**Background**

Builders of large petrol-engined model aircraft steer the rudder with two pull-pull cables. They need a standard-size digital RC servo with a double arm that holds the rudder against propeller wash and drops into the trays they already have.

**Goals**

- At 6.0 V: 1.96 N·m at stall and 400°/s.
- Hold 0.65 N·m, a cable pull of 1.3 kg, for as long as the pilot asks.
- Turn at least ±45° for pulses of 1000 to 2000 µs. A fault must not wind the cables round the shaft.
- Free play at the arm of 1° at most.
- Works cost below €25 with the arm, at 30,000 a year.

**Constraints**

- Tray: cut-out 21 × 42 mm, into which the servo is tipped lead end first; four 2.2 mm screws on 48 × 10 mm.
- At most 60 mm long over the mountings, 28 mm deep below the tray's upper face and 30 mm high above it, arm included.
- The arm swings inside a 125 mm circle.
- The rudder horn's cable holes lie 50.8 mm to each side of its hinge and 5 mm aft. The arm's outer holes must match. Builders also want at least two shorter settings, all for M3 links.
- The output takes the arms that builders own: 25-tooth spline, 5.9 mm across, with an M3 centre screw.
- Supply 4.8 to 6.0 V through a three-pole receiver plug at 2.54 mm pitch; at most 4 A.
- Mass at most 85 g with the arm.
- Engine vibration, oil and petrol mist, air up to 45 °C. No protection against water is asked.

## Design

## What the rudder asks of the shaft

At neutral the cables pull at a lever of 50.8 mm, so stall means 1.96 / 0.0508 = 39 N in one cable, and the lasting load is 0.65 / 0.0508 = 13 N. At 50° of throw the pulling cable's lever falls to 50.8 cos 50° + 5 sin 50° = 36.5 mm, and stall means 54 N. With the arm's holes matching the horn's, the cables form a parallelogram and keep their length as the rudder turns.

The cut-out sets the body at 20.2 × 40.3 mm. Motor, gears and position sensor must share that footprint.

## A 17 mm motor and 230:1

With walls of about 1.2 mm, 17.8 mm is left across the case, so a 20 mm motor is out. A bought coreless motor, 17 mm across and 17 long, fits upright at one end. With lead and bridge the circuit has 1.85 Ω: 6 / 1.85 = 3.2 A, and 3.6 mN·m/A gives 11.7 mN·m, taken as 11.6.

The train is 4.7 × 4 × 3.5 × 3.5 = 230:1. At an estimated efficiency of 0.74 with worn grease, 11.6 mN·m × 230 × 0.74 = 1.97 N·m. That holds for copper at 20 °C; at 45 °C the circuit has 2.03 Ω and stall falls to 1.8 N·m, so the motor must be ordered with about 1.65 Ω, which draws 3.5 A when cold. Free speed is 16,000 rpm / 230 = 417°/s before friction.

| Choice | Alternative | Why it loses |
|---|---|---|
| Four spur stages | Three stages of 6.1:1 | A 61-tooth wheel at module 0.3 is 18.7 mm across; the top case is 18.0 mm inside |
| Aluminium middle case | Nylon throughout | Nylon conducts about 0.3 W/m·K, aluminium about 200; the motor's heat would stay inside |
| Lower bearing inside the output gear | Bearing under the gear | It would add its 3 mm to the height |
| Clamped metal arm | Plain push-on arm | The spline's sliding clearance would add to the free play |

## Four stages on two pins

The output axis, a centre pin 10.8 mm from it and an end pin 9.0 mm further on lie in one line. The compound gears alternate between the two pins and overlap in plan. The second wheel is a top hat that reaches down over the hood round the motor pinion.

| Mesh | Teeth | Module | Wheel face | Tooth force at stall (wheel torque after losses / pitch radius) |
|---|---|---|---|---|
| Motor to gear 1 | 10:47 | 0.3 | 1.2 mm | 0.050 / 0.00705 = 7 N |
| Gear 1 to 2 | 12:48 | 0.3 | 1.5 mm | 0.19 / 0.0072 = 26 N |
| Gear 2 to 3 | 10:35 | 0.4 | 2.2 mm | 0.60 / 0.0070 = 86 N |
| Gear 3 to output | 12:42 | 0.4 | 4.2 mm | 1.96 / 0.0084 = 233 N |

The forces grow thirtyfold, so the materials change along the train. The first wheel is hard-anodised aluminium; the later gears and the three compound pinions are hardened steel. The last mesh is the hard one: its flank pressure is estimated at 1,830 MPa.

Its normal force is 233 / cos 20° = 248 N. Taken at one point of the centre pin's 10.4 mm span, it bends the pin with 248 × 5.6 × 4.8 / 10.4 = 641 N·mm. A 2 mm pin sees about 820 MPa from this mesh and a little more from the others, which a hardened needle roller takes, as it yields at roughly 1,700 MPa. A 1.5 mm pin would see 1,900 MPa.

In each compound gear the pinion's teeth are cut down at one end and pressed into a toothed hole in the wheel. The tips grip and the flanks carry the torque, so no key or weld is needed.

## Holding the output shaft

The bearings' middles are 9.75 mm apart. The lower one carries 248 × 7.25 / 9.75 = 184 N from the mesh and, with the cable at the blade's upper face, 54 × 5.45 / 9.75 = 30 N: 214 N against a static rating of 295 N. The upper one sees about 148 N against 215 N.

The lower bearing sits on a hollow nylon post. At its foot, where a braced shoulder begins, the post bends with 214 N × 1.5 mm over a section modulus of 19.8 mm³, or 16 MPa. Moist PA6-GF30 breaks at about 100 MPa when cool; its creep in the heat is to be tested. The potentiometer's shaft passes up through the post into an acetal coupler in the gear. One flat inside the coupler and one outside let it go together in one position only.

A lug on the output gear meets two posts in the top case at ±100°. That keeps the cables from winding round the shaft and stays inside the potentiometer's 220° track. At stall the lug presses with 1.96 / 0.0055 = 356 N. Together with the mesh this puts about 240 N on the upper bearing, over its rating of 215 N. Only a fault drives the lug there, but the bearing must grow to the lower one's size, rated at 295 N. The posts touch about 4 mm² of the lug, which means some 90 MPa, close to the nylon's strength, so they must cradle more of it. Then the case is to be tested.

## Heat, from winding to air

A third of stall torque takes about 1.1 A, or 2.1 W in the winding. The aluminium band surrounds most of the motor with 0.02 mm of clearance and is itself the outside of the case. If the rudder jams, the controller cuts the duty to a third after one second at full drive.

## Pieces, materials and processes

| Pieces | Material | Process | What it asks of the shape |
|---|---|---|---|
| Top case, gear deck | PA6-GF30 | Injection moulding | Draft, thin even walls, one main pull |
| Bottom cover | Aluminium A380 | Die-cast, drilled, painted | More draft than the nylon layers |
| Middle case | Aluminium 6063-T6 | Sawn extrusion, milled, anodised | One constant section; only rebates and motor bore are cut |
| Output gear | Stainless steel 420 | Metal injection moulding, turned, hobbed, hardened, ground | Spline, lug and coupler pocket come from the mould |
| First wheel | Aluminium 7075-T6 | Turned, broached, hobbed, hard anodised | Through-hole for the broach |
| Second and third wheels, three pinions | 16MnCr5 | Turned, wheels broached, hobbed, case-hardened | Through-holes for the broach, free run-out for the hob |
| Motor pinion, bushes | Brass C360 | Turned; pinion broached and hobbed | Simple bar parts |
| Arm | Aluminium 6061-T6 | Milled, broached, slit, anodised | Pockets open upward |
| Grommets, strain relief | NBR, for oil and petrol mist | Rubber moulding | A parting line that frees the flanges; cores for bore and slot |
| Insulating sheets | NBR, self-adhesive | Die cut | One rectangle serves both places |
| Eyelets | Brass C260 | Cold heading | Flange and tube from one blank |
| Coupler; label; control board | Acetal; PET; FR4 | Moulded; die cut; etched and placed | Board notched round motor and screws |

The cost aim decides two of these. Milling the middle case from solid would turn most of it into chips, while the extrusion brings the motor seat and screw corners with it. Cutting spline, lug and pocket into each output gear would take several operations, and moulding makes them in one. Its gear teeth are still hobbed, because moulded ones scatter by more than the 0.03 mm backlash allowed here.

Motor, potentiometer, ball bearings, needle rollers, shim, screws and the lead with its plug are bought.

## Lead and wires

The flat three-core lead passes through a rubber strain relief, which the closed case squeezes by 0.4 mm. Two wires run to the motor and three to the potentiometer. All five have spare loops, so the board can be soldered, or lifted out later, while still wired.

## Closing the gearbox first

1. Press the bush and pins into the deck; screw motor and potentiometer under it.
2. Drop in gear 1, the lower bearing, gear 2, the output gear, gear 3 and the shim. Grease them.
3. Fit the top case. The deck's 2.8 mm lips square it before the pins, which enter over the last 2.4 mm at most, reach their bushes.
4. Turn the gearbox over. Add the middle case, then the board and the cover, each with its insulating sheet stuck on, then four 28 mm screws that reach into the top case.
5. Add label, grommets and eyelets, then the arm at neutral.

The same four screws open it for service. The shim, 0.1 to 0.3 mm thick, sets the output's end float.

## Check against the brief

| Target | Verdict |
|---|---|
| 1.96 N·m stall | 1.97 N·m worked out for cold copper, with no real margin; missed at 45 °C, with 1.8 N·m, until the winding is changed. Copper at 110 °C after a long hold leaves 1.5 N·m, or 1.6 N·m with the new winding, and the buyer must be asked whether that will do; to be tested |
| 400°/s | 417°/s before friction; to be tested |
| 0.65 N·m held | Worked out below: copper at about 110 °C in 45 °C air, against 125 °C allowed; to be tested |
| ±45° on command | Travel is there, with stops at ±100°; the controller is still to be set to ±50°; to be tested |
| Cables not wound round the shaft | Stops at ±100° allow less than a third of a turn each way; nylon posts and upper bearing must be strengthened, then the lug's blow on them is to be tested |
| Play of 1° | Estimated 0.75°; to be tested |
| Cut-out and screws | Met: body 20.2 × 40.3 mm; the lead's 3.4 mm nose goes in first, and the tipped body then spans √(40.3² + 5.7²) = 40.7 mm of the 42; eyelets of 2.4 mm bore on 48 × 10 mm |
| 60 mm long, 28 deep, 30 high | Met: 54, 23.2 and 25.2 mm |
| 125 mm swing | Met: 112 mm |
| Cable holes, shorter settings | Met: 50.8 mm with 5 mm offset; also 44.8, 38.8 and 32.8 mm |
| Spline, centre screw, plug | Met: 25 teeth, 5.9 mm across; M3; three poles at 2.54 mm |
| 4.8 to 6.0 V, at most 4 A | 3.2 A at stall on 6 V, 3.5 A with the new winding; a sudden reversal at full speed would briefly double that, so the controller ramps it to stay under 4 A, at the price of a slightly slower reversal; to be tested |
| 85 g | The pieces come to about 78 g, the lead to 3 g, and grease, solder and the board's parts to 2 g: about 83 g, or 84 g with the larger upper bearing, with little margin; to be weighed |
| Vibration, mist, 45 °C | To be tested: wiper, solder joints and screws under vibration, grease and open bearings in mist |
| €25 | Not costed, and to be worked out before release; served by the extruded band, moulded layers and moulded output gear |

Heat is the weakest point. The band's outside is 1,770 mm². At 10 W/m²K in still air, 2.1 W would warm it by more than 100 K if it worked alone, so the lasting load depends on the other faces and on moving air. The bottom cover is therefore aluminium too, with a 0.2 mm rubber sheet towards the motor's tabs and another towards the board: its 1,450 mm² brings the same sum down to about 65 K, at a cost still to be worked out. In 45 °C air that still means a case at 110 °C, and hot copper would add to it, so the controller eases the current to what just holds the rudder once it stands still. With no friction to overcome, 0.65 N·m / 230 = 2.8 mN·m takes 0.79 A, or 1.5 W with the copper at 110 °C, and the rise is about 47 K, to a case at 92 °C. At an estimated 12 K/W from winding to case the copper stands 18 K higher, at 110 °C, and the motor is ordered with a winding good for 125 °C. The potentiometer and the board's parts sit in the same heat and must be ordered for it. Winding and case must still be measured at 0.65 N·m in still air at 45 °C. The next is tooth life. Aluminium teeth on the second wheel would run at an estimated 840 MPa under their hard skin, and stripped teeth would leave a large model without its rudder in flight, so the second wheel is case-hardened steel like the third, for about 2 g more. Steel on steel, that mesh runs at an estimated 1,160 MPa, well under the last one's 1,830 MPa. The last mesh is highly stressed, and the one before it runs at an estimated 1,680 MPa. Case-hardened flanks endure about 1,500 MPa without limit, the output gear's stainless steel less. At 0.65 N·m the last mesh falls to 1,050 MPa, but stall stays open until a life test; if teeth pit, the faces must be widened, for which 4.8 mm of height is free.

Still to be done, and each holding up the release:

- the heat measurement, at the eased holding current
- the life test of the last two meshes
- the current measurement, with the controller's ramp
- the new winding, larger upper bearing and fuller stop posts, none of them in the model yet
- the buyer's answer on stall torque after a long hold
- the works cost

design.py (build123d, millimetres) builds the pieces and their assembly, and ends with product, the parts list, where each made piece names the folder of its shop programs. Its other words: bodies: what moves as one, the first standing still; joins: how the copies of a body hold; joints: a tree, each at 0 in the pose drawn; stops: copies that meet at the end of a range; couples: gears, screws, belts and cables; cables: drawn only; order: each copy with the way it comes from, and how far; show: about six seconds of the product at work; stands: false if it is held, hung or bolted down; mounted: what a wall, door or bench holds; yearly: how many are made in a year; spec: the ratings, loads, sizes and flows of such a product; drives: what moves each axis; tools: tool points with their payload. Part 1 of 2:

FILE: design.py
"""Standard-size digital servo, 1.96 N m, with a clamping 4 inch double arm."""

import math
from typing import NamedTuple

from build123d import *


UP = (Align.CENTER, Align.CENTER, Align.MIN)
DOWN = (Align.CENTER, Align.CENTER, Align.MAX)
SIDES = (-1, 1)

# Case. Its pieces share one origin: on the output axis, at the underside of the cover.
CASE_W, CASE_L, CASE_H = 20.2, 40.3, 37.2
CASE_BACK = 10.1
CASE_FRONT = CASE_BACK - CASE_L
CASE_Y = CASE_BACK - CASE_L / 2
CORNER_R = 0.8
WALL = 1.2
DRAFT = 0.5
COVER_TOP, BAND_TOP, DECK_TOP = 5.3, 20.1, 23.6
SCREW_INSET = 2.3
SCREW_X, SCREW_Y = CASE_W / 2 - SCREW_INSET, CASE_L / 2 - SCREW_INSET
CASE_SCREWS = [(i * SCREW_X, CASE_Y + j * SCREW_Y) for i in SIDES for j in SIDES]
CASE_SCREW_D, CASE_SCREW_L, CASE_SCREW_HOLE, CASE_SCREW_PILOT = 2, 28, 2.2, 1.6
SCREW_BOSS_R = 2
LIP_H, LIP_W, LIP_PLAY = 0.8, 0.85, 0.05  # lips that locate one layer in the next
GUIDE_H = 2.8  # the deck's tall lips square the top case before the gear pins reach its bushes
LEAD_IN = 0.3

# Top case
TOP_INSET, TOP_WALL = 0.1, 1
EAVES, RIDGE = 31.6, 34
TAB_SPAN, TAB_Z, TAB_T, TAB_R = 54, 24.4, 2.1, 2.2
TAB_TOP = TAB_Z + TAB_T
MOUNT_X, MOUNT_Y = 10, 48  # standard servo mounting pattern
MOUNT_D, MOUNT_GAP = 4.6, 2.7
MOUNTS = [(i * MOUNT_X / 2, CASE_Y + j * MOUNT_Y / 2) for j in SIDES for i in SIDES]
RIB_W, RIB_TOP, RIB_FLAT = 1.2, 28.6, 1.3
HOUSING_FOOT = (31, 8.7, -28, -2, 4.6)  # z, half width, front, back, corner radius
HOUSING_CROWN = (36.2, 7.1, -25.2, -3.6, 2)
HOUSING_TOP = HOUSING_CROWN[0]
BOSS_FOOT_R, BOSS_TOP_R = 8.2, 7.2
BOSS_RING_D, BOSS_LAND_D, SHAFT_HOLE_D = 11.6, 9, 6.5
EDGE_R, CROWN_R, FOOT_R = 0.3, 0.6, 0.4
LABEL_W, LABEL_L, LABEL_T, LABEL_R, LABEL_Y = 12.2, 16.3, 0.25, 1, -15.85
RECESS = 0.15
PILOT_TOP = 29.8


class Gear(NamedTuple):
    module: float
    teeth: int
    shift: float
    backlash: float = 0.02

    @property
    def pitch_r(self):
        return self.module * self.teeth / 2

    @property
    def tip_r(self):
        return self.pitch_r + self.module * (1 + self.shift)

    @property
    def root_r(self):
        return self.pitch_r - self.module * (1.25 - self.shift)


# Gear train, 230:1
# The hob rounds each tooth's root; here the roots are sharp
MOTOR_PINION, WHEEL_1 = Gear(0.3, 10, 0.4), Gear(0.3, 47, -0.4, 0.04)
PINION_1, WHEEL_2 = Gear(0.3, 12, 0.4), Gear(0.3, 48, -0.4, 0.04)
PINION_2, WHEEL_3 = Gear(0.4, 10, 0.4), Gear(0.4, 35, -0.4)
PINION_3, OUTPUT_WHEEL = Gear(0.4, 12, 0.4, 0.015), Gear(0.4, 42, -0.4, 0.015)
CENTRE_Y = -(PINION_3.pitch_r + OUTPUT_WHEEL.pitch_r)
END_Y = CENTRE_Y - (PINION_1.pitch_r + WHEEL_2.pitch_r)
MOTOR_Y = CENTRE_Y - (MOTOR_PINION.pitch_r + WHEEL_1.pitch_r)  # nearer than the end pin, so that gear 1 drops straight past that pin's boss
PRESSURE_ANGLE, END_PLAY, EDGE_BREAK = 20, 0.1, 0.2
WHEEL_1_Z, WHEEL_1_T = 22, 1.2
WHEEL_2_Z, WHEEL_2_T = 23.5, 1.5
WHEEL_3_Z, WHEEL_3_T = 30, 2.2
HAT_D, HAT_BORE, HAT_H, HAT_ROOF = 9.6, 7.2, 6.1, 1.7
PINION_1_L, PINION_2_L, PINION_3_L = 3.3, 4.6, 6.8
PINION_2_Z = WHEEL_2_Z + HAT_H - HAT_ROOF
PINION_3_Z = WHEEL_3_Z + WHEEL_3_T - PINION_3_L
STUB_1_D, STUB_2_D, STUB_3_D = 3.9, 4.4, 5.2  # the teeth are cut down to this where they sit in the wheel
STUB_GRIP = 0.015  # interference on that diameter; the flanks fit size for size and carry the torque
STUB_RELIEF = 0.5  # in modules: the wheel's inner teeth end this far over the pinion's root, clear of the hobbed fillet
MOTOR_PINION_Z, MOTOR_PINION_L, MOTOR_PINION_GRIP = 20.9, 2.5, 0.015  # the grip comes off the pinion's bore

# Gear pins and their bushes
PIN_D, CENTRE_PIN_L, END_PIN_L = 2, 15, 10
GEAR_BORE, BUSH_BORE, PIN_SEAT_D = PIN_D + 0.02, PIN_D + 0.01, PIN_D - 0.02  # the gears run, the top case slips on, and the deck grips
BUSH_D, BUSH_L, DECK_BUSH_L, BUSH_FLANGE_D, BUSH_FLANGE_T = 3.6, 2.5, 2.2, 4.6, 0.3
BUSH_SEAT_D, BUSH_BOSS_D, BUSH_RIB_W, BUSH_RIB_PITCH = BUSH_D - 0.03, 5.9, 1, 3.4
DECK_BUSH_Z = WHEEL_1_Z - END_PLAY
CENTRE_BUSH_Z = PINION_3_Z + PINION_3_L + END_PLAY
END_BUSH_Z = PINION_2_Z + PINION_2_L + END_PLAY
CENTRE_PIN_Z = DECK_BUSH_Z - DECK_BUSH_L  # pressed through to the anvil that bears its bush
END_PIN_Z = END_BUSH_Z + BUSH_L - LEAD_IN - END_PIN_L

# Output gear and its bearings
UPPER_BEARING, LOWER_BEARING = (6, 10, 2.5), (6, 12, 3)  # MR106 and MR126: bore, outside, width
UPPER_SEAT_D, POST_D = UPPER_BEARING[1] - 0.05, LOWER_BEARING[0] + 0.04  # press fits in the nylon
JOURNAL_D, LOWER_SEAT_D = UPPER_BEARING[0] - 0.01, LOWER_BEARING[1] + 0.01  # ground slip fits on the gear
UPPER_BEARING_Z, OUTPUT_Z = 33.5, 23.5
SHIM_D, SHIM_T, OUTPUT_FLOAT = 8, 0.2, 0.05  # a shim of 0.1, 0.2 or 0.3 sets the end float
SHOULDER_Z = UPPER_BEARING_Z - OUTPUT_FLOAT - SHIM_T
SKIRT_D, SKIRT_H, OUTPUT_T, HUB_D, HUB_FILLET = 14.8, 1.9, 4.2, 6.7, 0.3
OUTPUT_FACE = OUTPUT_Z + SKIRT_H + OUTPUT_T
RING_RELIEF_D, RING_RELIEF = 10.8, 0.3
SPLINE_TEETH, SPLINE_D, SPLINE_ROOT_D, SPLINE_LAND, SPLINE_L = 25, 5.9, 5.25, 0.12, 4  # Futaba 25T servo spline
SHAFT_TOP = CASE_H + SPLINE_L
CENTRE_SCREW_D, CENTRE_SCREW_L, CENTRE_TAP_DRILL, CENTRE_THREAD_L, CENTRE_HOLE_L = 3, 8, 2.5, 6, 7.5
TRAVEL = 100
STOP_LUG_D, STOP_LUG_H, STOP_LUG_R, STOP_LUG_FILLET = 2.5, 3, 5.5, 0.2
STOP_POST_T, STOP_POST_R, STOP_POST_MOUTH = 4.4, 5.1, 0.5  # each post cradles the lug, from this far ahead of its centre
STOP_CORINGS, STOP_CORING_D, STOP_CORING_H = [(i * 7.7, -4.4) for i in SIDES], 1.8, 2.6
STOP_TIE_R = 7  # a curved rib outside the lug's way ties both posts to the roof
COUPLER_D, COUPLER_FLAT, COUPLER_R, COUPLER_T, COUPLER_GRIP, COUPLER_PLAY = 5.4, 2, 0.6, 1.9, 0.06, 0.05
CRUSH, CRUSH_R, CRUSH_PITCH = 0.05, 0.2, 1.4  # crush ribs in the coupler; the rubber sheet under the board yields by as much
COUPLER_Z = OUTPUT_Z + LOWER_BEARING[2] + RING_RELIEF

# Gear deck
DECK_UNDER, DECK_FLOOR, DECK_WALL = 20.4, 21.6, 2
HOOD_D, HOOD_BORE, HOOD_CEILING, HOOD_TOP, HOOD_BOSS_D = 6.7, 4.3, 23.7, 24.8, 4.4
WHEEL_1_ROOM = WHEEL_1.tip_r + 0.15
POST_BORE, POST_SHOULDER_D = 3.2, 7.4
BRACE_W, BRACE_TOP, BRACE_ROWS = 1.2, 23.2, (-1.2, 1.6)

# Motor and potentiometer
MOTOR_D, MOTOR_L, MOTOR_FACE = 17, 17, 19.6
MOTOR_PILOT_D, MOTOR_PILOT_H, MOTOR_SHAFT_D, MOTOR_SHAFT_L, MOTOR_FLAT = 6, 0.8, 1.5, 3.8, 0.6
MOTOR_SCREW_X, MOTOR_SCREW_D, MOTOR_SCREW_L, MOTOR_SCREW_HOLE, MOTOR_THREAD_L = 5, 1.6, 4, 1.8, 2.6
MOTOR_TAB_X, MOTOR_TAB_Y, MOTOR_TAB_H = 5, 3, 0.9
POT_D, POT_H, POT_NECK_D, POT_NECK_H = 11, 4.5, 4.6, 0.6
POT_SHAFT_D, POT_FLAT, POT_RELIEF = 3, 0.75, 0.4  # the flat's foot and the shaft's tip stand clear, so that no thrust reaches the wiper
POT_EAR_R, POT_EAR_ANGLE, POT_EAR_D, POT_EAR_T = 7.4, 120, 3.4, 1
POT_SCREW_D, POT_SCREW_L, POT_SCREW_PILOT = 1.7, 5, 1.3
POT_BACK = DECK_UNDER - POT_H
POT_LUGS, POT_LUG_H = [(3.8, y) for y in (-2, 0, 2)], 1.4

# Middle case
END_WALL, SEAT_D, SEAT_WALL, SEAT_MOUTH = 1.6, 17.04, 1.1, 42
RIM, RIM_R, TOP_REBATE, BOTTOM_REBATE = 0.8, 1.5, 0.9, 1.8

# Bottom cover, strain relief and board
COVER_DRAFT = 1  # the cover is die-cast
NOTCH, NOTCH_H, NOTCH_R = 4.4, 0.9, 2.1
CASE_SCREW_HEAD_H = 1.66
STAND = Vector(0, 0, CASE_SCREW_HEAD_H - NOTCH_H)  # the servo stands on the heads of its case screws
RELIEF_W, RELIEF_H, RELIEF_FLANGE_W, RELIEF_FLANGE_T, RELIEF_NOSE = 5.8, 3, 7.4, 0.9, 3.4
RELIEF_NECK, RELIEF_FLARE = WALL + 0.1, 0.5
RELIEF_NOTCH_H, LEAD_SQUEEZE = 2.6, 0.2  # the closed case squeezes the rubber, and the rubber the lead
LEAD_Z = COVER_TOP - RELIEF_NOTCH_H / 2
BOARD_T, BOARD_INSET, BOARD_FRONT, BOARD_NOTCH = 1, 0.9, -13, 6.3
BOARD_Z = COVER_TOP + LIP_H
SHEET_W, SHEET_L, SHEET_T, SHEET_R = 12.4, 18.2, 0.2, 0.5  # one sheet keeps the metal cover off the board, another off the motor's tabs
BOARD_SHEET_Y, TAB_SHEET_Y = -2.7, -15.4
BOARD_PAD_TOP = BOARD_Z - SHEET_T + CRUSH
LEAD_PADS = [(x, 6.4) for x in (2.54, 0, -2.54)]  # ground, supply, signal
MOTOR_PADS = [(i * 7.1, -9.6) for i in SIDES]
POT_PADS = [(7.3, y) for y in (-0.6, 1.4, 3.4)]  # 3.3 V, wiper, ground
CORE_D, MOTOR_WIRE_D, MOTOR_WIRE_BEND, POT_WIRE_D, POT_WIRE_BEND = 1.3, 1, 3.1, 0.7, 2.7
PLUG_W, PLUG_T, PLUG_L, PLUG_PITCH = 7.9, 2.7, 14.2, 2.54  # JR servo plug
PLUG_BEVEL, PLUG_COLLAR_L, PLUG_COLLAR = 0.6, 3.5, 0.3

# Grommet and eyelet
GROMMET_W, GROMMET_IN, GROMMET_OUT, GROMMET_FLANGE, GROMMET_R = 8.6, 3.8, 2.9, 1.7, 1.2
GROMMET_H, GROMMET_BORE = TAB_T + 2 * GROMMET_FLANGE, 2.7
EYELET_D, EYELET_T, EYELET_L, EYELET_FLANGE_D = 2.9, 0.3, 4.9, 5.6  # a mounting screw squeezes the grommet down to the eyelet
EYELET_BORE, EYELET_MOUTH = 2.4, 0.2

# Arm. Its origin is on the output axis, at its underside.
ARM_Z, BLADE_T, HUB_T, ARM_CHAMFER = 38.2, 2, 6.5, 0.2
ARM_HALF_W, HUB_HALF_L, BULGE_R, BULGE_BLEND = 7, 10, 10, 6
REACH, TIP_OFFSET, TIP_R, LINK_PITCH, LINK_D, LINK_MOUTH = 50.8, 5, 5, 6, 3, 3.3
LINK_HOLES = [(i * (REACH - k * LINK_PITCH), y) for i in SIDES for k, y in ((3, 0), (2, 0), (1, 0), (1, -TIP_OFFSET), (0, -TIP_OFFSET))]
TAPER_START, STEP_START, STEP_END, OUTLINE_R = 44.3, 38.6, 42.8, 5
ARM_RIB_W, FRONT_RIB_END, BACK_RIB_END, COVE_R, POCKET_R = 1, 24, 42, 3, 2
SLIT_W, SLIT_HOLE_X, SLIT_HOLE_D = 0.5, 13.2, 5
WASHER_D, WASHER_T = 7, 0.5
SOCKET_DEPTH, SOCKET_DRILL, SOCKET_MOUTH, SOCKET_PLAY = SHAFT_TOP - ARM_Z, 5.2, 6.1, 0.025
CENTRE_HOLE_D = 3.2
CLAMP_X, CLAMP_D, CLAMP_L, CLAMP_HOLE, CLAMP_HEAD_BORE, CLAMP_SEAT_Y = 5.5, 2.5, 10, 2.7, 4.7, -4


def polar(radius, degrees):
    return radius * math.cos(math.radians(degrees)), radius * math.sin(math.radians(degrees))


def drill_point(d, angle=118):
    return d / 2 / math.tan(math.radians(angle / 2))


POT_EARS = [polar(POT_EAR_R, POT_EAR_ANGLE + turn) for turn in (0, 180)]


def level(z):
    return Plane.XY.offset(z)


def case_outline(inset=0.0, radius=CORNER_R):
    with BuildSketch() as outline:
        with Locations((0, CASE_Y)):
            RectangleRounded(CASE_W - 2 * inset, CASE_L - 2 * inset, radius)
    return outline.sketch


def screw_bosses(radius):
    """A boss round each case screw, which runs on into the corner."""
    with BuildSketch() as bosses:
        with Locations((0, CASE_Y)):
            with GridLocations(2 * (SCREW_X + radius), 2 * (SCREW_Y + radius), 2, 2):
                RectangleRounded(4 * radius, 4 * radius, radius)
    return bosses.sketch


def pocket_outline(inset, boss_r):
    """The room inside a case layer, less its four screw bosses."""
    with BuildSketch() as outline:
        add(case_outline(inset))
        add(screw_bosses(boss_r), mode=Mode.SUBTRACT)
    return outline.sketch


def lips(inset, side_length, end_length, side_y=CASE_Y, ends=SIDES):
    """Straight lips along the walls, whose outer faces stand inset from the outside of the case."""
    with BuildSketch() as bars:
        with Locations([(i * (CASE_W / 2 - inset - LIP_W / 2), side_y) for i in SIDES]):
            Rectangle(LIP_W, side_length)
        with Locations([(0, CASE_Y + j * (CASE_L / 2 - inset - LIP_W / 2)) for j in ends]):
            Rectangle(end_length, LIP_W)
    return bars.sketch


def lead_in(bars):
    """Chamfers the outer edges at the free end of lips, given as the faces there."""
    edges = [max((e for e in face.edges() if e.length > LIP_W + 0.1), key=lambda e: (e.center() - Vector(0, CASE_Y)).length) for face in bars]
    chamfer(edges, LEAD_IN)


def faces_at(part, z):
    return [face for face in part.faces().filter_by(Plane.XY) if abs(face.center().Z - z) < 0.01]


def d_shape(d, flat, corner_r=0.0):
    """A circle with one flat, which lies on +x."""
    with BuildSketch() as outline:
        Circle(d / 2)
        split(bisect_by=Plane.YZ.offset(flat), keep=Keep.BOTTOM)
        if corner_r:
            fillet(outline.vertices().group_by(Axis.X)[-1], corner_r)
    return outline.face()


def housing_section(z, inset=0.0):
    """The raised gear housing at height z."""
    share = (z - HOUSING_FOOT[0]) / (HOUSING_CROWN[0] - HOUSING_FOOT[0])
    _, half, front, back, radius = (a + (b - a) * share for a, b in zip(HOUSING_FOOT, HOUSING_CROWN))
    with BuildSketch(level(z)) as outline:
        with Locations((0, (front + back) / 2)):
            RectangleRounded(2 * (half - inset), back - front - 2 * inset, radius - inset)
    return outline.sketch


def above_gable(drop=0.0):
    """Side view of all that lies over the sloping shoulders of the top case."""
    with BuildSketch(Plane.YZ) as outline:
        Polygon((CASE_FRONT, EAVES - drop), (0, RIDGE - drop), (CASE_BACK, EAVES - drop), (CASE_BACK, CASE_H), (CASE_FRONT, CASE_H), align=None)
    return outline.sketch


def gear_room():
    """The hollow of the top case, with its screw bosses, bush bosses, ribs and stop posts standing in it."""
    seat_z = UPPER_BEARING_Z - 0.2
    with BuildPart() as room:
        extrude(level(DECK_TOP) * case_outline(TOP_INSET + TOP_WALL), amount=RIDGE - DECK_TOP, taper=DRAFT)
        extrude(level(DECK_TOP) * screw_bosses(SCREW_BOSS_R), amount=RIDGE - DECK_TOP, taper=-DRAFT, mode=Mode.SUBTRACT)
        extrude(above_gable(WALL), amount=CASE_W, both=True, mode=Mode.SUBTRACT)
        loft([housing_section(EAVES - 1.5, WALL), housing_section(HOUSING_TOP - WALL, WALL)])
        with Locations((0, 0, seat_z)):
            Cone(6.3, 6.4, CASE_H - seat_z, align=UP, mode=Mode.SUBTRACT)
        with Locations((0, 0, seat_z)):
            Cone(7.2, 7, 2.8, align=DOWN)
        with Locations((0, CENTRE_Y, WHEEL_3_Z + WHEEL_3_T + 0.3)):
            Cylinder(WHEEL_3.tip_r + 0.3, WHEEL_3_T, align=DOWN)
        for y, z in ((CENTRE_Y, CENTRE_BUSH_Z), (END_Y, END_BUSH_Z)):
            with Locations((0, y, z + BUSH_FLANGE_T)):
                Cone(BUSH_BOSS_D / 2, BUSH_BOSS_D / 2 + 0.1, 4, align=UP, mode=Mode.SUBTRACT)
        with BuildSketch(level(CENTRE_BUSH_Z + BUSH_FLANGE_T)):
            with Locations((0, CENTRE_Y)):
                with GridLocations(0, BUSH_RIB_PITCH, 1, 2):
                    Rectangle(CASE_W, BUSH_RIB_W)
        extrude(amount=3, mode=Mode.SUBTRACT)
        with BuildSketch(level(OUTPUT_FACE + 0.3)):
            Circle(STOP_TIE_R + TOP_WALL)
            Circle(STOP_TIE_R, mode=Mode.SUBTRACT)
            with Locations((0, -STOP_POST_T / 2)):
                Rectangle(CASE_W, CASE_W, align=(Align.CENTER, Align.MIN), mode=Mode.INTERSECT)
            for i in SIDES:
                with Locations(Rot(0, 0, i * TRAVEL)):
                    with Locations((-i * (STOP_POST_MOUTH + STOP_POST_T / 2), STOP_POST_R)):
                        Rectangle(STOP_POST_T, 6, align=(Align.CENTER, Align.MIN))
                    with Locations((0, STOP_LUG_R)):
                        Circle(STOP_LUG_D / 2 + 0.02, mode=Mode.SUBTRACT)
            with Locations((0, CENTRE_Y)):
                Circle(WHEEL_3.tip_r + 0.5, mode=Mode.SUBTRACT)
        extrude(amount=HOUSING_TOP - OUTPUT_FACE, taper=-DRAFT, mode=Mode.SUBTRACT)
        with Locations([(x, y, OUTPUT_FACE) for x, y in STOP_CORINGS]):
            Cylinder(STOP_CORING_D / 2, STOP_CORING_H, align=UP)
    return room.part


def make_top_case():
    tab_l = (TAB_SPAN - CASE_L) / 2
    bearing_top = UPPER_BEARING_Z + UPPER_BEARING[2]
    with BuildPart() as case:
        # Shell with gabled shoulders
        extrude(level(DECK_TOP) * case_outline(TOP_INSET), amount=TAB_Z - DECK_TOP)
        extrude(level(TAB_Z) * case_outline(TOP_INSET), amount=CASE_H - TAB_Z - 1, taper=DRAFT)
        extrude(above_gable(), amount=CASE_W, both=True, mode=Mode.SUBTRACT)
        fillet([e for e in case.edges() if e.bounding_box().min.Z > EAVES - 0.1], EDGE_R)
        # Gear housing and bearing boss
        with BuildPart() as housing:
            loft([housing_section(HOUSING_FOOT[0]), housing_section(HOUSING_TOP)])
            fillet(housing.faces().sort_by(Axis.Z)[-1].edges(), CROWN_R)
        shoulder = case.faces().filter_by(GeomType.PLANE).filter_by(lambda face: face.inner_wires())[0]
        fillet(shoulder.inner_wires()[0].edges(), FOOT_R)
        with BuildPart() as boss:
            with Locations((0, 0, CASE_H)):
                Cone(BOSS_FOOT_R, BOSS_TOP_R, CASE_H - HOUSING_FOOT[0], align=DOWN)
            fillet(boss.faces().sort_by(Axis.Z)[-1].edges(), EDGE_R)
        # Mounting tabs, each with a rib
        with BuildSketch(level(TAB_Z)) as tabs:
            with Locations((0, CASE_Y)):
                RectangleRounded(CASE_W, TAB_SPAN, TAB_R)
                Rectangle(CASE_W, CASE_L - 2 * TOP_WALL, mode=Mode.SUBTRACT)
            with Locations(MOUNTS):
                Circle(MOUNT_D / 2, mode=Mode.SUBTRACT)
            with Locations([(x, y + math.copysign(MOUNT_D / 2, y)) for x, y in MOUNTS]):
                Rectangle(MOUNT_GAP, MOUNT_D, mode=Mode.SUBTRACT)
        extrude(tabs.sketch, amount=TAB_T)
        with BuildSketch(Plane.YZ):
            for j in SIDES:
                root = CASE_Y + j * CASE_L / 2
                corners = [(root - j * TOP_WALL / 2, TAB_TOP), (root + j * tab_l, TAB_TOP), (root + j * RIB_FLAT, RIB_TOP), (root - j * TOP_WALL / 2, RIB_TOP)]
                Polygon(*corners[::j], align=None)
        extrude(amount=RIB_W / 2, both=True)
        # Recesses for the label and round the shaft
        with BuildSketch(level(HOUSING_TOP)):
            with Locations((0, LABEL_Y)):
                RectangleRounded(LABEL_W + 0.3, LABEL_L + 0.3, LABEL_R + 0.15)
        extrude(amount=-RECESS, mode=Mode.SUBTRACT)
        with BuildSketch(level(CASE_H)):
            Circle(BOSS_RING_D / 2)
            Circle(BOSS_LAND_D / 2, mode=Mode.SUBTRACT)
        extrude(amount=-RECESS, mode=Mode.SUBTRACT)
        # Gear room, bearing seat, bush seats and screw pilots
        add(gear_room(), mode=Mode.SUBTRACT)
        seat_r, seat_z = UPPER_SEAT_D / 2, UPPER_BEARING_Z - 0.2
        with BuildSketch(Plane.XZ):
            Polygon((0, seat_z), (seat_r + LEAD_IN, seat_z), (seat_r, seat_z + LEAD_IN), (seat_r, bearing_top), (seat_r - 0.6, bearing_top),
                    (seat_r - 0.6, bearing_top + RECESS), (SHAFT_HOLE_D / 2, bearing_top + RECESS), (SHAFT_HOLE_D / 2, CASE_H), (0, CASE_H), align=None)
        revolve(axis=Axis.Z, mode=Mode.SUBTRACT)
        for y, z in ((CENTRE_Y, CENTRE_BUSH_Z), (END_Y, END_BUSH_Z)):
            with Locations(Location((0, y, z + BUSH_FLANGE_T), (180, 0, 0))):
                CounterSinkHole(BUSH_SEAT_D / 2, BUSH_SEAT_D / 2 + 0.2, BUSH_L - BUSH_FLANGE_T + END_PLAY, 90)
        with Locations([Location((x, y, DECK_TOP), (180, 0, 0)) for x, y in CASE_SCREWS]):
            CounterSinkHole(CASE_SCREW_PILOT / 2, CASE_SCREW_HOLE / 2, PILOT_TOP - DECK_TOP, 90)
    return case.part


def make_gear_deck():
    """Carries motor, potentiometer, both gear pins and the lower bearing."""
    post_top, boss_top = OUTPUT_Z + LOWER_BEARING[2] - END_PLAY, PINION_2_Z - END_PLAY
    motor_screws = [(i * MOTOR_SCREW_X, MOTOR_Y) for i in SIDES]
    with BuildPart() as deck:
        # Tray
        extrude(level(BAND_TOP) * case_outline(), amount=DECK_TOP - BAND_TOP, taper=DRAFT)
        extrude(level(DECK_TOP) * pocket_outline(DECK_WALL, SCREW_BOSS_R), amount=DECK_FLOOR - DECK_TOP, mode=Mode.SUBTRACT)
        extrude(level(BAND_TOP) * pocket_outline(RIM + LIP_PLAY + LIP_W, SCREW_BOSS_R), amount=DECK_UNDER - BAND_TOP, mode=Mode.SUBTRACT)
        extrude(level(DECK_TOP) * lips(DECK_WALL - LIP_W, 19, 9, side_y=-15, ends=(-1,)), amount=GUIDE_H, taper=DRAFT)
        extrude(level(DECK_TOP) * lips(DECK_WALL - LIP_W, 8, 9, side_y=0.5, ends=(1,)), amount=LIP_H)
        extrude(level(BAND_TOP) * lips(RIM + LIP_PLAY, 20, 9, side_y=-5.5), amount=-LIP_H)
        lead_in([face for z in (BAND_TOP - LIP_H, DECK_TOP + LIP_H, DECK_TOP + GUIDE_H) for face in faces_at(deck, z)])
        # Pad for the motor and boss for the centre bush
        with BuildSketch(level(DECK_UNDER)):
            with Locations((0, MOTOR_Y)):
                Circle(MOTOR_PILOT_D / 2 + WALL)
                SlotCenterToCenter(2 * MOTOR_SCREW_X, 4)
            with Locations((0, CENTRE_Y)):
                Circle(BUSH_BOSS_D / 2)
        extrude(amount=MOTOR_FACE - DECK_UNDER)
        # Hood over the motor pinion with the end pin's boss, post for the lower bearing and its braces, all clear of gear 1
        with BuildPart():
            with Locations((0, END_Y, DECK_FLOOR)):
                Cylinder(HOOD_D / 2, HOOD_TOP - DECK_FLOOR, align=UP)
            with Locations((0, END_Y, HOOD_TOP)):
                Cone(HOOD_BOSS_D / 2, HOOD_BOSS_D / 2 - 0.05, boss_top - HOOD_TOP, align=UP)
            with Locations((0, 0, DECK_FLOOR)):
                Cylinder(POST_SHOULDER_D / 2, OUTPUT_Z - DECK_FLOOR, align=UP)
            with BuildSketch(level(DECK_FLOOR)):
                with Locations((0, CENTRE_Y)):
                    Circle(WHEEL_1_ROOM + BRACE_W)
                    Rectangle(CASE_W - DECK_WALL, CASE_W, align=(Align.CENTER, Align.MIN), mode=Mode.INTERSECT)
                with Locations([(0, y) for y in BRACE_ROWS]):
                    Rectangle(CASE_W - DECK_WALL, BRACE_W)
                Rectangle(BRACE_W, CASE_BACK - DECK_WALL / 2, align=(Align.CENTER, Align.MIN))
            extrude(amount=BRACE_TOP - DECK_FLOOR)
            with Locations((0, CENTRE_Y, DECK_FLOOR)):
                Cone(WHEEL_1_ROOM, WHEEL_1_ROOM + 0.06, boss_top - DECK_FLOOR, align=UP, mode=Mode.SUBTRACT)
        with BuildPart() as post:
            with Locations((0, 0, DECK_FLOOR)):
                Cylinder(POST_D / 2, post_top - DECK_FLOOR, align=UP)
            chamfer(post.edges().sort_by(Axis.Z)[-1], LEAD_IN)
        with Locations((0, MOTOR_Y, MOTOR_FACE)):
            Cone(HOOD_BORE / 2 + 0.05, HOOD_BORE / 2, HOOD_CEILING - MOTOR_FACE, align=UP, mode=Mode.SUBTRACT)
            Cylinder(MOTOR_PILOT_D / 2 + LIP_PLAY / 2, MOTOR_PILOT_H + END_PLAY, align=UP, mode=Mode.SUBTRACT)
            Cone(MOTOR_PILOT_D / 2 + LEAD_IN, MOTOR_PILOT_D / 2, LEAD_IN, align=UP, mode=Mode.SUBTRACT)
        with Locations((0, END_Y, boss_top)):
            CounterSinkHole(PIN_SEAT_D / 2, PIN_SEAT_D / 2 + EDGE_BREAK, boss_top - END_PIN_Z, 60)
        # Seat and screw bosses for the potentiometer
        with Locations([(x, y, DECK_UNDER) for x, y in POT_EARS]):
            Cone(POT_EAR_D / 2, POT_EAR_D / 2 + 0.05, POT_H - POT_EAR_T, align=DOWN)
        with Locations([(x, y, POT_BACK + POT_EAR_T) for x, y in POT_EARS]):
            Cylinder(POT_SCREW_PILOT / 2, DECK_FLOOR - POT_BACK - POT_EAR_T, align=UP, mode=Mode.SUBTRACT)
        with Locations((0, 0, DECK_UNDER)):
            Cylinder(POT_NECK_D / 2 + LIP_PLAY, POT_NECK_H, align=UP, mode=Mode.SUBTRACT)
            Cone(POST_BORE / 2 + 0.05, POST_BORE / 2, post_top - DECK_UNDER, align=UP, mode=Mode.SUBTRACT)
        # Through holes
        with Locations((0, CENTRE_Y, DECK_FLOOR)):
            CounterSinkHole(BUSH_SEAT_D / 2, BUSH_SEAT_D / 2 + 0.2, counter_sink_angle=60)
        with Locations(motor_screws):
            Hole(MOTOR_SCREW_HOLE / 2, CASE_H)
        with Locations(CASE_SCREWS):
            Hole(CASE_SCREW_HOLE / 2, CASE_H)
    return deck.part


def band_section(seat_d=SEAT_D):
    """The extruded section: a bay for the electronics, a C-shaped motor seat, and a screw channel in each corner."""
    seat_outside = SEAT_D / 2 + SEAT_WALL
    with BuildSketch() as voids:
        with Locations((0, CASE_Y)):
            Rectangle(CASE_W - 2 * WALL - 0.02, CASE_L - 2 * END_WALL)
        with Locations(CASE_SCREWS):
            Circle(CASE_SCREW_HOLE / 2 + 0.05)
        with Locations((0, MOTOR_Y)):
            Circle(seat_outside, mode=Mode.SUBTRACT)
            Circle(seat_d / 2)
        mouth_depth = MOTOR_Y - CASE_FRONT - END_WALL
        mouth_x = mouth_depth * math.tan(math.radians(SEAT_MOUTH))
        Polygon((0, MOTOR_Y), (-mouth_x + 1.2, MOTOR_Y - mouth_depth), (mouth_x - 1.2, MOTOR_Y - mouth_depth), align=None)
        fillet([v for v in voids.vertices() if abs(v.Y - MOTOR_Y) < mouth_depth - 0.2 and abs(v.X) > 4 and abs(v.Y - MOTOR_Y) > 2 and v.Y > CASE_FRONT + 3.5], 0.4)
    with BuildSketch() as section:
        add(case_outline())
        add(voids.sketch, mode=Mode.SUBTRACT)
    return section.sketch


def make_middle_case():
    with BuildPart() as band:
        extrude(level(COVER_TOP) * band_section(), amount=BAND_TOP - COVER_TOP)
        # Rebates for the deck and for board and cover
        extrude(level(BAND_TOP) * case_outline(RIM, RIM_R), amount=-TOP_REBATE, mode=Mode.SUBTRACT)
        extrude(level(COVER_TOP) * case_outline(RIM, RIM_R), amount=BOTTOM_REBATE, mode=Mode.SUBTRACT)
        with Locations((0, MOTOR_Y, BAND_TOP - TOP_REBATE)):
            Cone(SEAT_D / 2 - 0.1, SEAT_D / 2 + LEAD_IN, LEAD_IN + 0.1, align=DOWN, mode=Mode.SUBTRACT)
    return band.part


def relief_notch():
    """The seat of the strain relief in the cover's end wall, with a flared mouth."""
    half, floor, flare = RELIEF_W / 2, COVER_TOP - RELIEF_NOTCH_H, COVER_TOP - 2 * RELIEF_FLARE
    side = [(half, floor), (half, flare), (half + RELIEF_FLARE, COVER_TOP)]
    with BuildSketch(Plane.XZ.offset(-CASE_BACK)) as notch:
        Polygon(*side, *((-x, z) for x, z in side[::-1]), align=None)
    return notch.sketch


def make_bottom_cover():
    with BuildPart() as cover:
        extrude(level(COVER_TOP) * case_outline(), amount=-COVER_TOP, taper=COVER_DRAFT)
        fillet(cover.faces().sort_by(Axis.Z)[0].edges(), 0.5)
        # Room, corner notches for the screw heads, and pads that hold the board
        extrude(level(COVER_TOP) * pocket_outline(WALL, SCREW_BOSS_R), amount=WALL - COVER_TOP, taper=COVER_DRAFT, mode=Mode.SUBTRACT)
        fillet(cover.edges().filter_by_position(Axis.Z, WALL - 0.01, WALL + 0.01), EDGE_R)
        with BuildSketch(level(WALL)):
            add(screw_bosses(NOTCH_R + 1))
            add(case_outline(WALL / 2), mode=Mode.INTERSECT)
        extrude(amount=NOTCH_H)
        with BuildSketch():
            with Locations((0, CASE_Y)):
                with GridLocations(CASE_W, CASE_L, 2, 2):
                    RectangleRounded(2 * NOTCH, 2 * NOTCH, NOTCH_R)
        extrude(amount=NOTCH_H, mode=Mode.SUBTRACT)
        extrude(level(WALL) * lips(RIM + LIP_PLAY, 15, 8, side_y=-4, ends=(-1,)), amount=BOARD_PAD_TOP - WALL, taper=COVER_DRAFT / 2)
        with BuildSketch(level(WALL + NOTCH_H)):
            with Locations([(i * (BOARD_NOTCH - 0.7), CASE_BACK - RIM - LIP_PLAY - LIP_W / 2) for i in SIDES]):
                Rectangle(1.4, LIP_W)
        extrude(amount=BOARD_PAD_TOP - WALL - NOTCH_H, taper=COVER_DRAFT / 2)
        lead_in(faces_at(cover, BOARD_PAD_TOP))
        extrude(relief_notch(), amount=2 * WALL, both=True, mode=Mode.SUBTRACT)
        with Locations(CASE_SCREWS):
            Hole(CASE_SCREW_HOLE / 2, CASE_H)
    return cover.part


def make_label():
    with BuildPart() as label:
        with BuildSketch():
            RectangleRounded(LABEL_W, LABEL_L, LABEL_R)
        extrude(amount=LABEL_T)
    return label.part


def make_grommet():
    """Its neck points to -y, out of the tab's slot."""
    with BuildPart() as grommet:
        with BuildSketch(Plane.XY, level(GROMMET_FLANGE + TAB_T)):
            with Locations((0, (GROMMET_IN - GROMMET_OUT) / 2)):
                RectangleRounded(GROMMET_W, GROMMET_IN + GROMMET_OUT, GROMMET_R)
        extrude(amount=GROMMET_FLANGE)
        with BuildSketch(level(GROMMET_FLANGE)):
            Circle(MOUNT_D / 2)
            Rectangle(MOUNT_GAP, GROMMET_OUT, align=(Align.CENTER, Align.MAX))
        extrude(amount=TAB_T)
        fillet([e for k in (0, -1) for e in grommet.faces().sort_by(Axis.Z)[k].edges()], EDGE_R)
        Hole(GROMMET_BORE / 2)
    return grommet.part


def make_eyelet():
    """The flange lies under z = 0 and bears on the mounting rail."""
    with BuildPart() as eyelet:
        Cylinder(EYELET_D / 2, EYELET_L, align=UP)
        Cylinder(EYELET_FLANGE_D / 2, EYELET_T, align=DOWN)
        with Locations(Location((0, 0, -EYELET_T), (180, 0, 0))):
            CounterSinkHole(EYELET_BORE / 2, EYELET_BORE / 2 + EYELET_MOUTH, counter_sink_angle=90)
    return eyelet.part


def lead_slot():
    with BuildSketch() as slot:
        SlotOverall(3 * CORE_D, CORE_D - LEAD_SQUEEZE)
    return slot.sketch


def lead_flare():
    """The slot widens toward the inside, where the cores fan out to their pads."""
    with BuildPart() as flare:
        add(Plane.XZ.offset(0.4) * lead_slot().face())
        with BuildSketch(Plane.XZ.offset(RELIEF_NECK + RELIEF_FLANGE_T)):
            SlotOverall(3 * CORE_D + 2 * RELIEF_FLARE, CORE_D - LEAD_SQUEEZE + 2 * RELIEF_FLARE)
        loft()
    return flare.part


def make_strain_relief():
    """The lead runs along y; y = 0 is the outside of the case."""
    with BuildPart() as relief:
        with BuildSketch():
            Rectangle(RELIEF_W, RELIEF_NECK, align=(Align.CENTER, Align.MAX))
            with Locations((0, -RELIEF_NECK)):
                Rectangle(RELIEF_FLANGE_W, RELIEF_FLANGE_T, align=(Align.CENTER, Align.MAX))
        extrude(amount=RELIEF_H / 2, both=True)
        with BuildSketch(Plane.XZ):
            RectangleRounded(RELIEF_FLANGE_W, RELIEF_H + 0.4, 0.6)
        with BuildSketch(Plane.XZ.offset(-RELIEF_NOSE)):
            RectangleRounded(RELIEF_W, RELIEF_H, 0.9)
        loft()
        extrude(Plane.XZ * lead_slot(), amount=RELIEF_NOSE, both=True, mode=Mode.SUBTRACT)
        add(lead_flare(), mode=Mode.SUBTRACT)
    return relief.part


def board_outline():
    with BuildSketch() as outline:
        with Locations((0, BOARD_FRONT)):
            Rectangle(CASE_W - 2 * BOARD_INSET, CASE_BACK - BOARD_INSET - BOARD_FRONT, align=(Align.CENTER, Align.MIN))
        with Locations([(i * (BOARD_NOTCH + 3), BOARD_NOTCH + 3) for i in SIDES]):
            RectangleRounded(6, 6, 1.5, mode=Mode.SUBTRACT)
        with Locations((0, MOTOR_Y)):
            Circle(MOTOR_D / 2 + 0.3, mode=Mode.SUBTRACT)
    return outline.sketch


def make_board():
    with BuildPart() as board:
        extrude(board_outline(), amount=BOARD_T)
    return board.part


def make_insulating_sheet():
    with BuildPart() as sheet:
        with BuildSketch():
            RectangleRounded(SHEET_W, SHEET_L, SHEET_R)
        extrude(amount=SHEET_T)
    return sheet.part


def flank_angle(gear, r):
    """Half the angle, in degrees, that an involute tooth takes up at radius r."""
    alpha = math.radians(PRESSURE_ANGLE)
    at_r = math.acos(min(1, gear.pitch_r * math.cos(alpha) / r))
    thickness = gear.module * (math.pi / 2 + 2 * gear.shift * math.tan(alpha)) - gear.backlash
    return math.degrees(thickness / 2 / gear.pitch_r + math.tan(alpha) - alpha - math.tan(at_r) + at_r)


def teeth(gear, tip_r=None, root_r=None):
    """The outline of a spur gear, with a tooth on +x."""
    tip_r, root_r = tip_r or gear.tip_r, root_r or gear.root_r
    start_r = max(root_r, gear.pitch_r * math.cos(math.radians(PRESSURE_ANGLE)))
    radii = [start_r + (tip_r - start_r) * share for share in (0, 0.15, 0.4, 0.7, 1)]
    pitch, foot = 360 / gear.teeth, flank_angle(gear, root_r)
    edges = []
    for middle in (k * pitch for k in range(gear.teeth)):
        rising, falling = ([polar(r, middle + i * flank_angle(gear, r)) for r in radii] for i in SIDES)
        edges += [Edge.make_spline([Vector(p) for p in rising]), Edge.make_three_point_arc(rising[-1], polar(tip_r, middle), falling[-1]),
                  Edge.make_spline([Vector(p) for p in falling[::-1]]),
                  Edge.make_three_point_arc(polar(root_r, middle + foot), polar(root_r, middle + pitch / 2), polar(root_r, middle + pitch - foot))]
        if start_r > root_r:
            edges += [Edge.make_line(polar(root_r, middle - foot), rising[0]), Edge.make_line(falling[0], polar(root_r, middle + foot))]
    return Face(Wire(edges))


def stub_hole(pinion, stub_d):
    """The toothed hole in a wheel, which grips the tips of its pinion's shortened teeth and clears their roots."""
    return teeth(pinion, (stub_d - STUB_GRIP) / 2, pinion.root_r + STUB_RELIEF * pinion.module)


def serration(play=0.0):
    """The outline of the output spline, or with play of its socket, with a tooth on +x."""
    pitch, land = 360 / SPLINE_TEETH, math.degrees(SPLINE_LAND / SPLINE_D)
    tip_r, root_r = SPLINE_D / 2 + play, SPLINE_ROOT_D / 2 + play
    tooth = [(root_r, land - pitch / 2), (tip_r, -land), (tip_r, land), (root_r, pitch / 2 - land)]
    with BuildSketch() as outline:
        Polygon(*(polar(r, k * pitch + angle) for k in range(SPLINE_TEETH) for r, angle in tooth), align=None)
    return outline.face()


def tooth_ends(radius, z, way):
    """What a lead-in takes off the teeth that end at z and face that way along the axis."""
    with BuildPart() as ring:
        with BuildSketch(Plane.XZ):
            Polygon(*[(radius + LEAD_IN, z - way * 2 * LEAD_IN), (radius + LEAD_IN, z), (radius - LEAD_IN, z)][::way], align=None)
        revolve(axis=Axis.Z)
    return ring.part


def both_ends(top, bottom=0.0):
    return [Location((0, 0, top)), Location((0, 0, bottom), (180, 0, 0))]


def compound_pinion(gear, length, stub_d, stub_l, stub_way):
    """The stub, which enters the wheel, lies at the upper (1) or the lower end (-1)."""
    stub_end, free_end = (length, 0) if stub_way > 0 else (0, length)
    with BuildPart() as pinion:
        extrude(teeth(gear), amount=length, dir=(0, 0, 1))
        with BuildSketch(level(stub_end)):
            Circle(gear.tip_r + 1)
            Circle(stub_d / 2, mode=Mode.SUBTRACT)
        extrude(amount=-stub_way * stub_l, mode=Mode.SUBTRACT)
        add([tooth_ends(stub_d / 2, stub_end, stub_way), tooth_ends(gear.tip_r, free_end, -stub_way)], mode=Mode.SUBTRACT)
        with Locations(both_ends(length)):
            CounterSinkHole(GEAR_BORE / 2, GEAR_BORE / 2 + EDGE_BREAK, length, 90)
    return pinion.part


def stub_seat(pinion, stub_d, depth, mouth):
    """The toothed hole with its countersink, from the face at mouth inward."""
    with BuildPart() as seat:
        extrude(stub_hole(pinion, stub_d), amount=depth, dir=(0, 0, -1))
        Cone(pinion.root_r, pinion.root_r + LEAD_IN, LEAD_IN, align=DOWN)
    return seat.part.moved(mouth)


def flat_wheel(gear, thickness, seat):
    with BuildPart() as wheel:
        extrude(teeth(gear), amount=thickness, dir=(0, 0, 1))
        add(seat, mode=Mode.SUBTRACT)
    return wheel.part


def motor_pinion_hole():
    """A D-shaped hole for the flat of the motor shaft."""
    return d_shape(MOTOR_SHAFT_D - MOTOR_PINION_GRIP, MOTOR_FLAT - MOTOR_PINION_GRIP / 2)


def make_motor_pinion():
    with BuildPart() as pinion:
        extrude(teeth(MOTOR_PINION), amount=MOTOR_PINION_L, dir=(0, 0, 1))
        add(tooth_ends(MOTOR_PINION.tip_r, MOTOR_PINION_L, 1), mode=Mode.SUBTRACT)
        extrude(motor_pinion_hole(), amount=MOTOR_PINION_L, dir=(0, 0, 1), mode=Mode.SUBTRACT)
        Cone(MOTOR_SHAFT_D / 2 + EDGE_BREAK, 0, MOTOR_SHAFT_D / 2 + EDGE_BREAK, align=UP, mode=Mode.SUBTRACT)
    return pinion.part


def make_first_pinion():
    return compound_pinion(PINION_1, PINION_1_L, STUB_1_D, WHEEL_1_T, -1)


def make_second_pinion():
    return compound_pinion(PINION_2, PINION_2_L, STUB_2_D, HAT_ROOF, -1)


def make_third_pinion():
    return compound_pinion(PINION_3, PINION_3_L, STUB_3_D, WHEEL_3_T, 1)


def make_first_wheel():
    return flat_wheel(WHEEL_1, WHEEL_1_T, stub_seat(PINION_1, STUB_1_D, WHEEL_1_T, Pos(Z=WHEEL_1_T)))


def make_second_wheel():
    """A top hat that reaches down over the pinion hood."""
    with BuildPart() as wheel:
        extrude(teeth(WHEEL_2), amount=WHEEL_2_T, dir=(0, 0, 1))
        Cylinder(HAT_D / 2, HAT_H, align=UP)
        chamfer(wheel.faces().sort_by(Axis.Z)[-1].edges(), LEAD_IN)
        Cylinder(HAT_BORE / 2, HAT_H - HAT_ROOF, align=UP, mode=Mode.SUBTRACT)
        add(stub_seat(PINION_2, STUB_2_D, HAT_H, Pos(Z=HAT_H)), mode=Mode.SUBTRACT)
    return wheel.part


def make_third_wheel():
    return flat_wheel(WHEEL_3, WHEEL_3_T, stub_seat(PINION_3, STUB_3_D, WHEEL_3_T, Rot(180, 0, 0)))


def stop_lug():
    """It stands on the output wheel's upper face, with a fillet at its foot."""
    r, fillet_r = STOP_LUG_D / 2, STOP_LUG_FILLET
    with BuildPart() as lug:
        with BuildSketch(Plane.XZ):
            with BuildLine():
                Polyline((r, fillet_r), (r, STOP_LUG_H - EDGE_BREAK), (r - EDGE_BREAK, STOP_LUG_H), (0, STOP_LUG_H), (0, 0), (r + fillet_r, 0))
                RadiusArc((r + fillet_r, 0), (r, fillet_r), fillet_r)
            make_face()
        revolve(axis=Axis.Z)
    return Pos(0, STOP_LUG_R, OUTPUT_FACE - OUTPUT_Z) * lug.part


def make_output_gear():
    """Wheel, stop lug, shaft and spline in one piece; z = 0 is the underside of its skirt."""
    face, shoulder, spline_foot, top = (z - OUTPUT_Z for z in (OUTPUT_FACE, SHOULDER_Z, CASE_H, SHAFT_TOP))
    seat_d, seat_depth = LOWER_SEAT_D, LOWER_BEARING[2]
    with BuildPart() as gear:
        Cylinder(SKIRT_D / 2, SKIRT_H, align=UP)
        extrude(level(SKIRT_H) * teeth(OUTPUT_WHEEL), amount=OUTPUT_T, dir=(0, 0, 1))
        Cylinder(HUB_D / 2, shoulder, align=UP)
        fillet(gear.edges().filter_by_position(Axis.Z, face - 0.01, face + 0.01).filter_by(GeomType.CIRCLE).sort_by(SortBy.RADIUS)[0], HUB_FILLET)
        add(stop_lug())
        Cylinder(JOURNAL_D / 2, spline_foot, align=UP)
        extrude(level(spline_foot) * serration(), amount=SPLINE_L, dir=(0, 0, 1))
        add(tooth_ends(SPLINE_D / 2, top, 1), mode=Mode.SUBTRACT)
        # Thread for the centre screw
        with BuildSketch(Plane.XZ):
            major, core, floor = CENTRE_SCREW_D / 2, CENTRE_TAP_DRILL / 2, top - CENTRE_HOLE_L
            Polygon((0, top), (0, floor - drill_point(CENTRE_TAP_DRILL, 140)), (core, floor), (core, top - CENTRE_THREAD_L), (major, top - CENTRE_THREAD_L), (major, top), align=None)
        revolve(axis=Axis.Z, mode=Mode.SUBTRACT)
        # Seat of the lower bearing, relieved over its inner ring, and the coupler's pocket
        Cylinder(seat_d / 2, seat_depth, align=UP, mode=Mode.SUBTRACT)
        Cone(seat_d / 2 + LEAD_IN, seat_d / 2, LEAD_IN, align=UP, mode=Mode.SUBTRACT)
        Cylinder(RING_RELIEF_D / 2, seat_depth + RING_RELIEF, align=UP, mode=Mode.SUBTRACT)
        extrude(level(COUPLER_Z - OUTPUT_Z) * d_shape(COUPLER_D, COUPLER_FLAT, COUPLER_R), amount=COUPLER_T, dir=(0, 0, 1), mode=Mode.SUBTRACT)
    return gear.part


def flanged_bush(length, bore):
    """A sleeve with a knurled shank; z = 0 is the thrust face, and the shank lies under it."""
    with BuildPart() as bush:
        Cylinder(BUSH_D / 2, length, align=DOWN)
        chamfer(bush.edges().sort_by(Axis.Z)[0], LEAD_IN)
        Cylinder(BUSH_FLANGE_D / 2, BUSH_FLANGE_T, align=DOWN)
        CounterSinkHole(bore / 2, bore / 2 + LEAD_IN, length, 90)
    return bush.part


def make_pin_bush():
    return flanged_bush(BUSH_L, BUSH_BORE)


def make_deck_bush():
    return flanged_bush(DECK_BUSH_L, PIN_SEAT_D)


def make_coupler():
    """One flat outside and one inside, so that gear and potentiometer meet in one position only."""
    rib_x, rib_r = POT_FLAT - CRUSH + CRUSH_R, POT_SHAFT_D / 2 - CRUSH + CRUSH_R
    with BuildPart() as coupler:
        extrude(d_shape(COUPLER_D + COUPLER_GRIP, COUPLER_FLAT + COUPLER_GRIP / 2, COUPLER_R), amount=COUPLER_T, dir=(0, 0, 1))
        extrude(d_shape(POT_SHAFT_D + COUPLER_PLAY, POT_FLAT + COUPLER_PLAY / 2), amount=COUPLER_T, dir=(0, 0, 1), mode=Mode.SUBTRACT)
        chamfer(coupler.faces().sort_by(Axis.Z)[-1].outer_wire().edges() + coupler.faces().sort_by(Axis.Z)[0].inner_wires()[0].edges(), LEAD_IN)
        # Crush ribs: two on the shaft's flat and two opposite
        with Locations([(*xy, COUPLER_T) for i in SIDES for xy in ((rib_x, i * CRUSH_PITCH / 2), polar(rib_r, i * 130))]):
            Cylinder(CRUSH_R, COUPLER_T - LEAD_IN - END_PLAY, align=DOWN)
    return coupler.part

def arm_outline():
    tip = Vector(REACH, -TIP_OFFSET)
    to_corner = Vector(TAPER_START, ARM_HALF_W) - tip
    touch = math.degrees(math.atan2(to_corner.Y, to_corner.X) - math.acos(TIP_R / to_corner.length))
    tip_start, front = tip + Vector(polar(TIP_R, touch)), -TIP_OFFSET - TIP_R
    bulge_x = math.sqrt(BULGE_R**2 - ARM_HALF_W**2)
    with BuildSketch() as outline:
        with BuildLine():
            Polyline((0, ARM_HALF_W), (TAPER_START, ARM_HALF_W), tip_start)
            ThreePointArc(tip_start, (REACH + TIP_R, -TIP_OFFSET), (REACH, front))
            Polyline((REACH, front), (STEP_END, front), (STEP_START, -ARM_HALF_W), (0, -ARM_HALF_W))
            mirror(about=Plane.YZ)
        make_face()
        with BuildSketch():
            Circle(BULGE_R)
            Rectangle(2 * BULGE_R, BULGE_R, align=(Align.CENTER, Align.MAX), mode=Mode.INTERSECT)
        fillet([v for v in outline.vertices() if round(abs(v.X), 1) in (TAPER_START, STEP_START, STEP_END)], OUTLINE_R)
        fillet([v for v in outline.vertices() if abs(abs(v.X) - bulge_x) < 0.01], BULGE_BLEND)
    return outline.sketch


def rib_slopes():
    """What is milled away over the blade at +x to slope its front and its back half."""
    far = REACH + 2 * TIP_R
    with BuildPart() as slopes:
        for end, way in ((FRONT_RIB_END, 1), (BACK_RIB_END, -1)):
            with BuildSketch(Plane.XZ):
                Polygon((HUB_HALF_L, HUB_T), (end, BLADE_T), (far, BLADE_T), (far, HUB_T), align=None)
            extrude(amount=way * 2 * BULGE_R)
    return slopes.part


def blade_pocket():
    """The coved pocket over the blade at +x, square along the front rib."""
    rib_y, far = ARM_HALF_W - ARM_RIB_W, REACH + 2 * TIP_R
    with BuildPart() as pocket:
        with BuildSketch(level(BLADE_T)):
            with Locations((HUB_HALF_L, 0)):
                RectangleRounded(far, 2 * rib_y, COVE_R + 0.01, align=(Align.MIN, Align.CENTER))
        extrude(amount=HUB_T)
        fillet(pocket.faces().sort_by(Axis.Z)[0].edges(), COVE_R)
        with BuildSketch(level(BLADE_T)):
            with Locations((HUB_HALF_L + COVE_R + 0.1, -rib_y)):
                RectangleRounded(far, rib_y, POCKET_R, align=(Align.MIN, Align.MIN))
        extrude(amount=HUB_T)
    return pocket.part


def make_arm():
    outline, slopes, pocket = arm_outline(), rib_slopes(), blade_pocket()
    with BuildPart() as arm:
        extrude(outline, amount=HUB_T, dir=(0, 0, 1))
        add([slopes, slopes.mirror(Plane.YZ)], mode=Mode.SUBTRACT)
        # A chamfer runs round the outline, above and below
        rim = [e for e in arm.edges() if abs(e.tangent_at(0.5).Z) < 0.5 and outline.wire().distance_to(tuple(e @ 0.5)[:2]) < 0.001]
        chamfer(rim, ARM_CHAMFER)
        add([pocket, pocket.mirror(Plane.YZ)], mode=Mode.SUBTRACT)
        # Linkage holes, tapped M3; the screw of a ball link takes a lock nut under the blade
        with Locations([(x, y, BLADE_T) for x, y in LINK_HOLES]):
            CounterSinkHole(LINK_D / 2, LINK_MOUTH / 2, BLADE_T, 90)
        # Centre screw and spline socket
        Hole(CENTRE_HOLE_D / 2)
        extrude(serration(SOCKET_PLAY), amount=SOCKET_DEPTH, dir=(0, 0, 1), mode=Mode.SUBTRACT)
        Cone(SOCKET_MOUTH / 2, SOCKET_MOUTH / 2 - 1, 1, align=UP, mode=Mode.SUBTRACT)
        # Clamp: a slit between two relief holes, and two screws across it
        with GridLocations(2 * SLIT_HOLE_X, 0, 2, 1):
            Hole(SLIT_HOLE_D / 2)
        Box(2 * SLIT_HOLE_X, SLIT_W, HUB_T, align=UP, mode=Mode.SUBTRACT)
        with Locations([Location((i * CLAMP_X, -BULGE_R, HUB_T / 2), (90, 0, 0)) for i in SIDES]):
            CounterBoreHole(CLAMP_HOLE / 2, CLAMP_HEAD_BORE / 2, BULGE_R + CLAMP_SEAT_Y, BULGE_R)
            Hole(CLAMP_D / 2, 2 * BULGE_R)
    return arm.part


# Bought parts

def pan_screw(d, length, head_d, head_h, point=None):
    """Cross-recessed pan head; with a point it forms its own thread."""
    tip_r, tip_l = (0.1 * d, point) if point else (0.38 * d, 0.12 * d)
    with BuildPart() as screw:
        with BuildSketch(Plane.XZ):
            with BuildLine():
                Polyline((0, head_h), (0, -length), (tip_r, -length), (d / 2, tip_l - length), (d / 2, 0), (head_d / 2, 0), (head_d / 2, 0.6 * head_h))
                corner = TangentArc((head_d / 2, 0.6 * head_h), (0.43 * head_d, 0.8 * head_h), tangent=(0, 1))
                TangentArc((0, head_h), corner @ 1, tangent=(1, 0))
            make_face()
        revolve(axis=Axis.Z)
        for plane in (Plane.XZ, Plane.YZ):
            with BuildSketch(plane):
                Polygon((-0.28 * head_d, head_h), (-0.08 * head_d, 0.3 * head_h), (0.08 * head_d, 0.3 * head_h), (0.28 * head_d, head_h), align=None)
            extrude(amount=0.065 * head_d, both=True, mode=Mode.SUBTRACT)
    return screw.part


def make_centre_screw():
    return pan_screw(CENTRE_SCREW_D, CENTRE_SCREW_L, 5.6, 2.4)


def make_centre_washer():
    with BuildPart() as washer:
        Cylinder(WASHER_D / 2, WASHER_T, align=UP)
        Hole(CENTRE_HOLE_D / 2)
    return washer.part


def make_motor_screw():
    return pan_screw(MOTOR_SCREW_D, MOTOR_SCREW_L, 3.2, 1.3)


def make_case_screw():
    return pan_screw(CASE_SCREW_D, CASE_SCREW_L, 3.8, CASE_SCREW_HEAD_H, point=1.6)


def make_pot_screw():
    return pan_screw(POT_SCREW_D, POT_SCREW_L, 3.2, 1.41, point=1.36)


def make_clamp_screw():
    with BuildPart() as screw:
        Cylinder(4.5 / 2, CLAMP_D, align=UP)
        Cylinder(CLAMP_D / 2, CLAMP_L, align=DOWN)
        chamfer([screw.edges().sort_by(Axis.Z)[k] for k in (0, -1)], 0.2)
        with BuildSketch(level(CLAMP_D)):
            RegularPolygon(1, 6, major_radius=False)
        extrude(amount=-1.3, mode=Mode.SUBTRACT)
    return screw.part


def dowel(d, length):
    with BuildPart() as pin:
        Cylinder(d / 2, length, align=UP)
        chamfer(pin.edges().filter_by(GeomType.CIRCLE), d / 10)
    return pin.part


def make_centre_pin():
    return dowel(PIN_D, CENTRE_PIN_L)
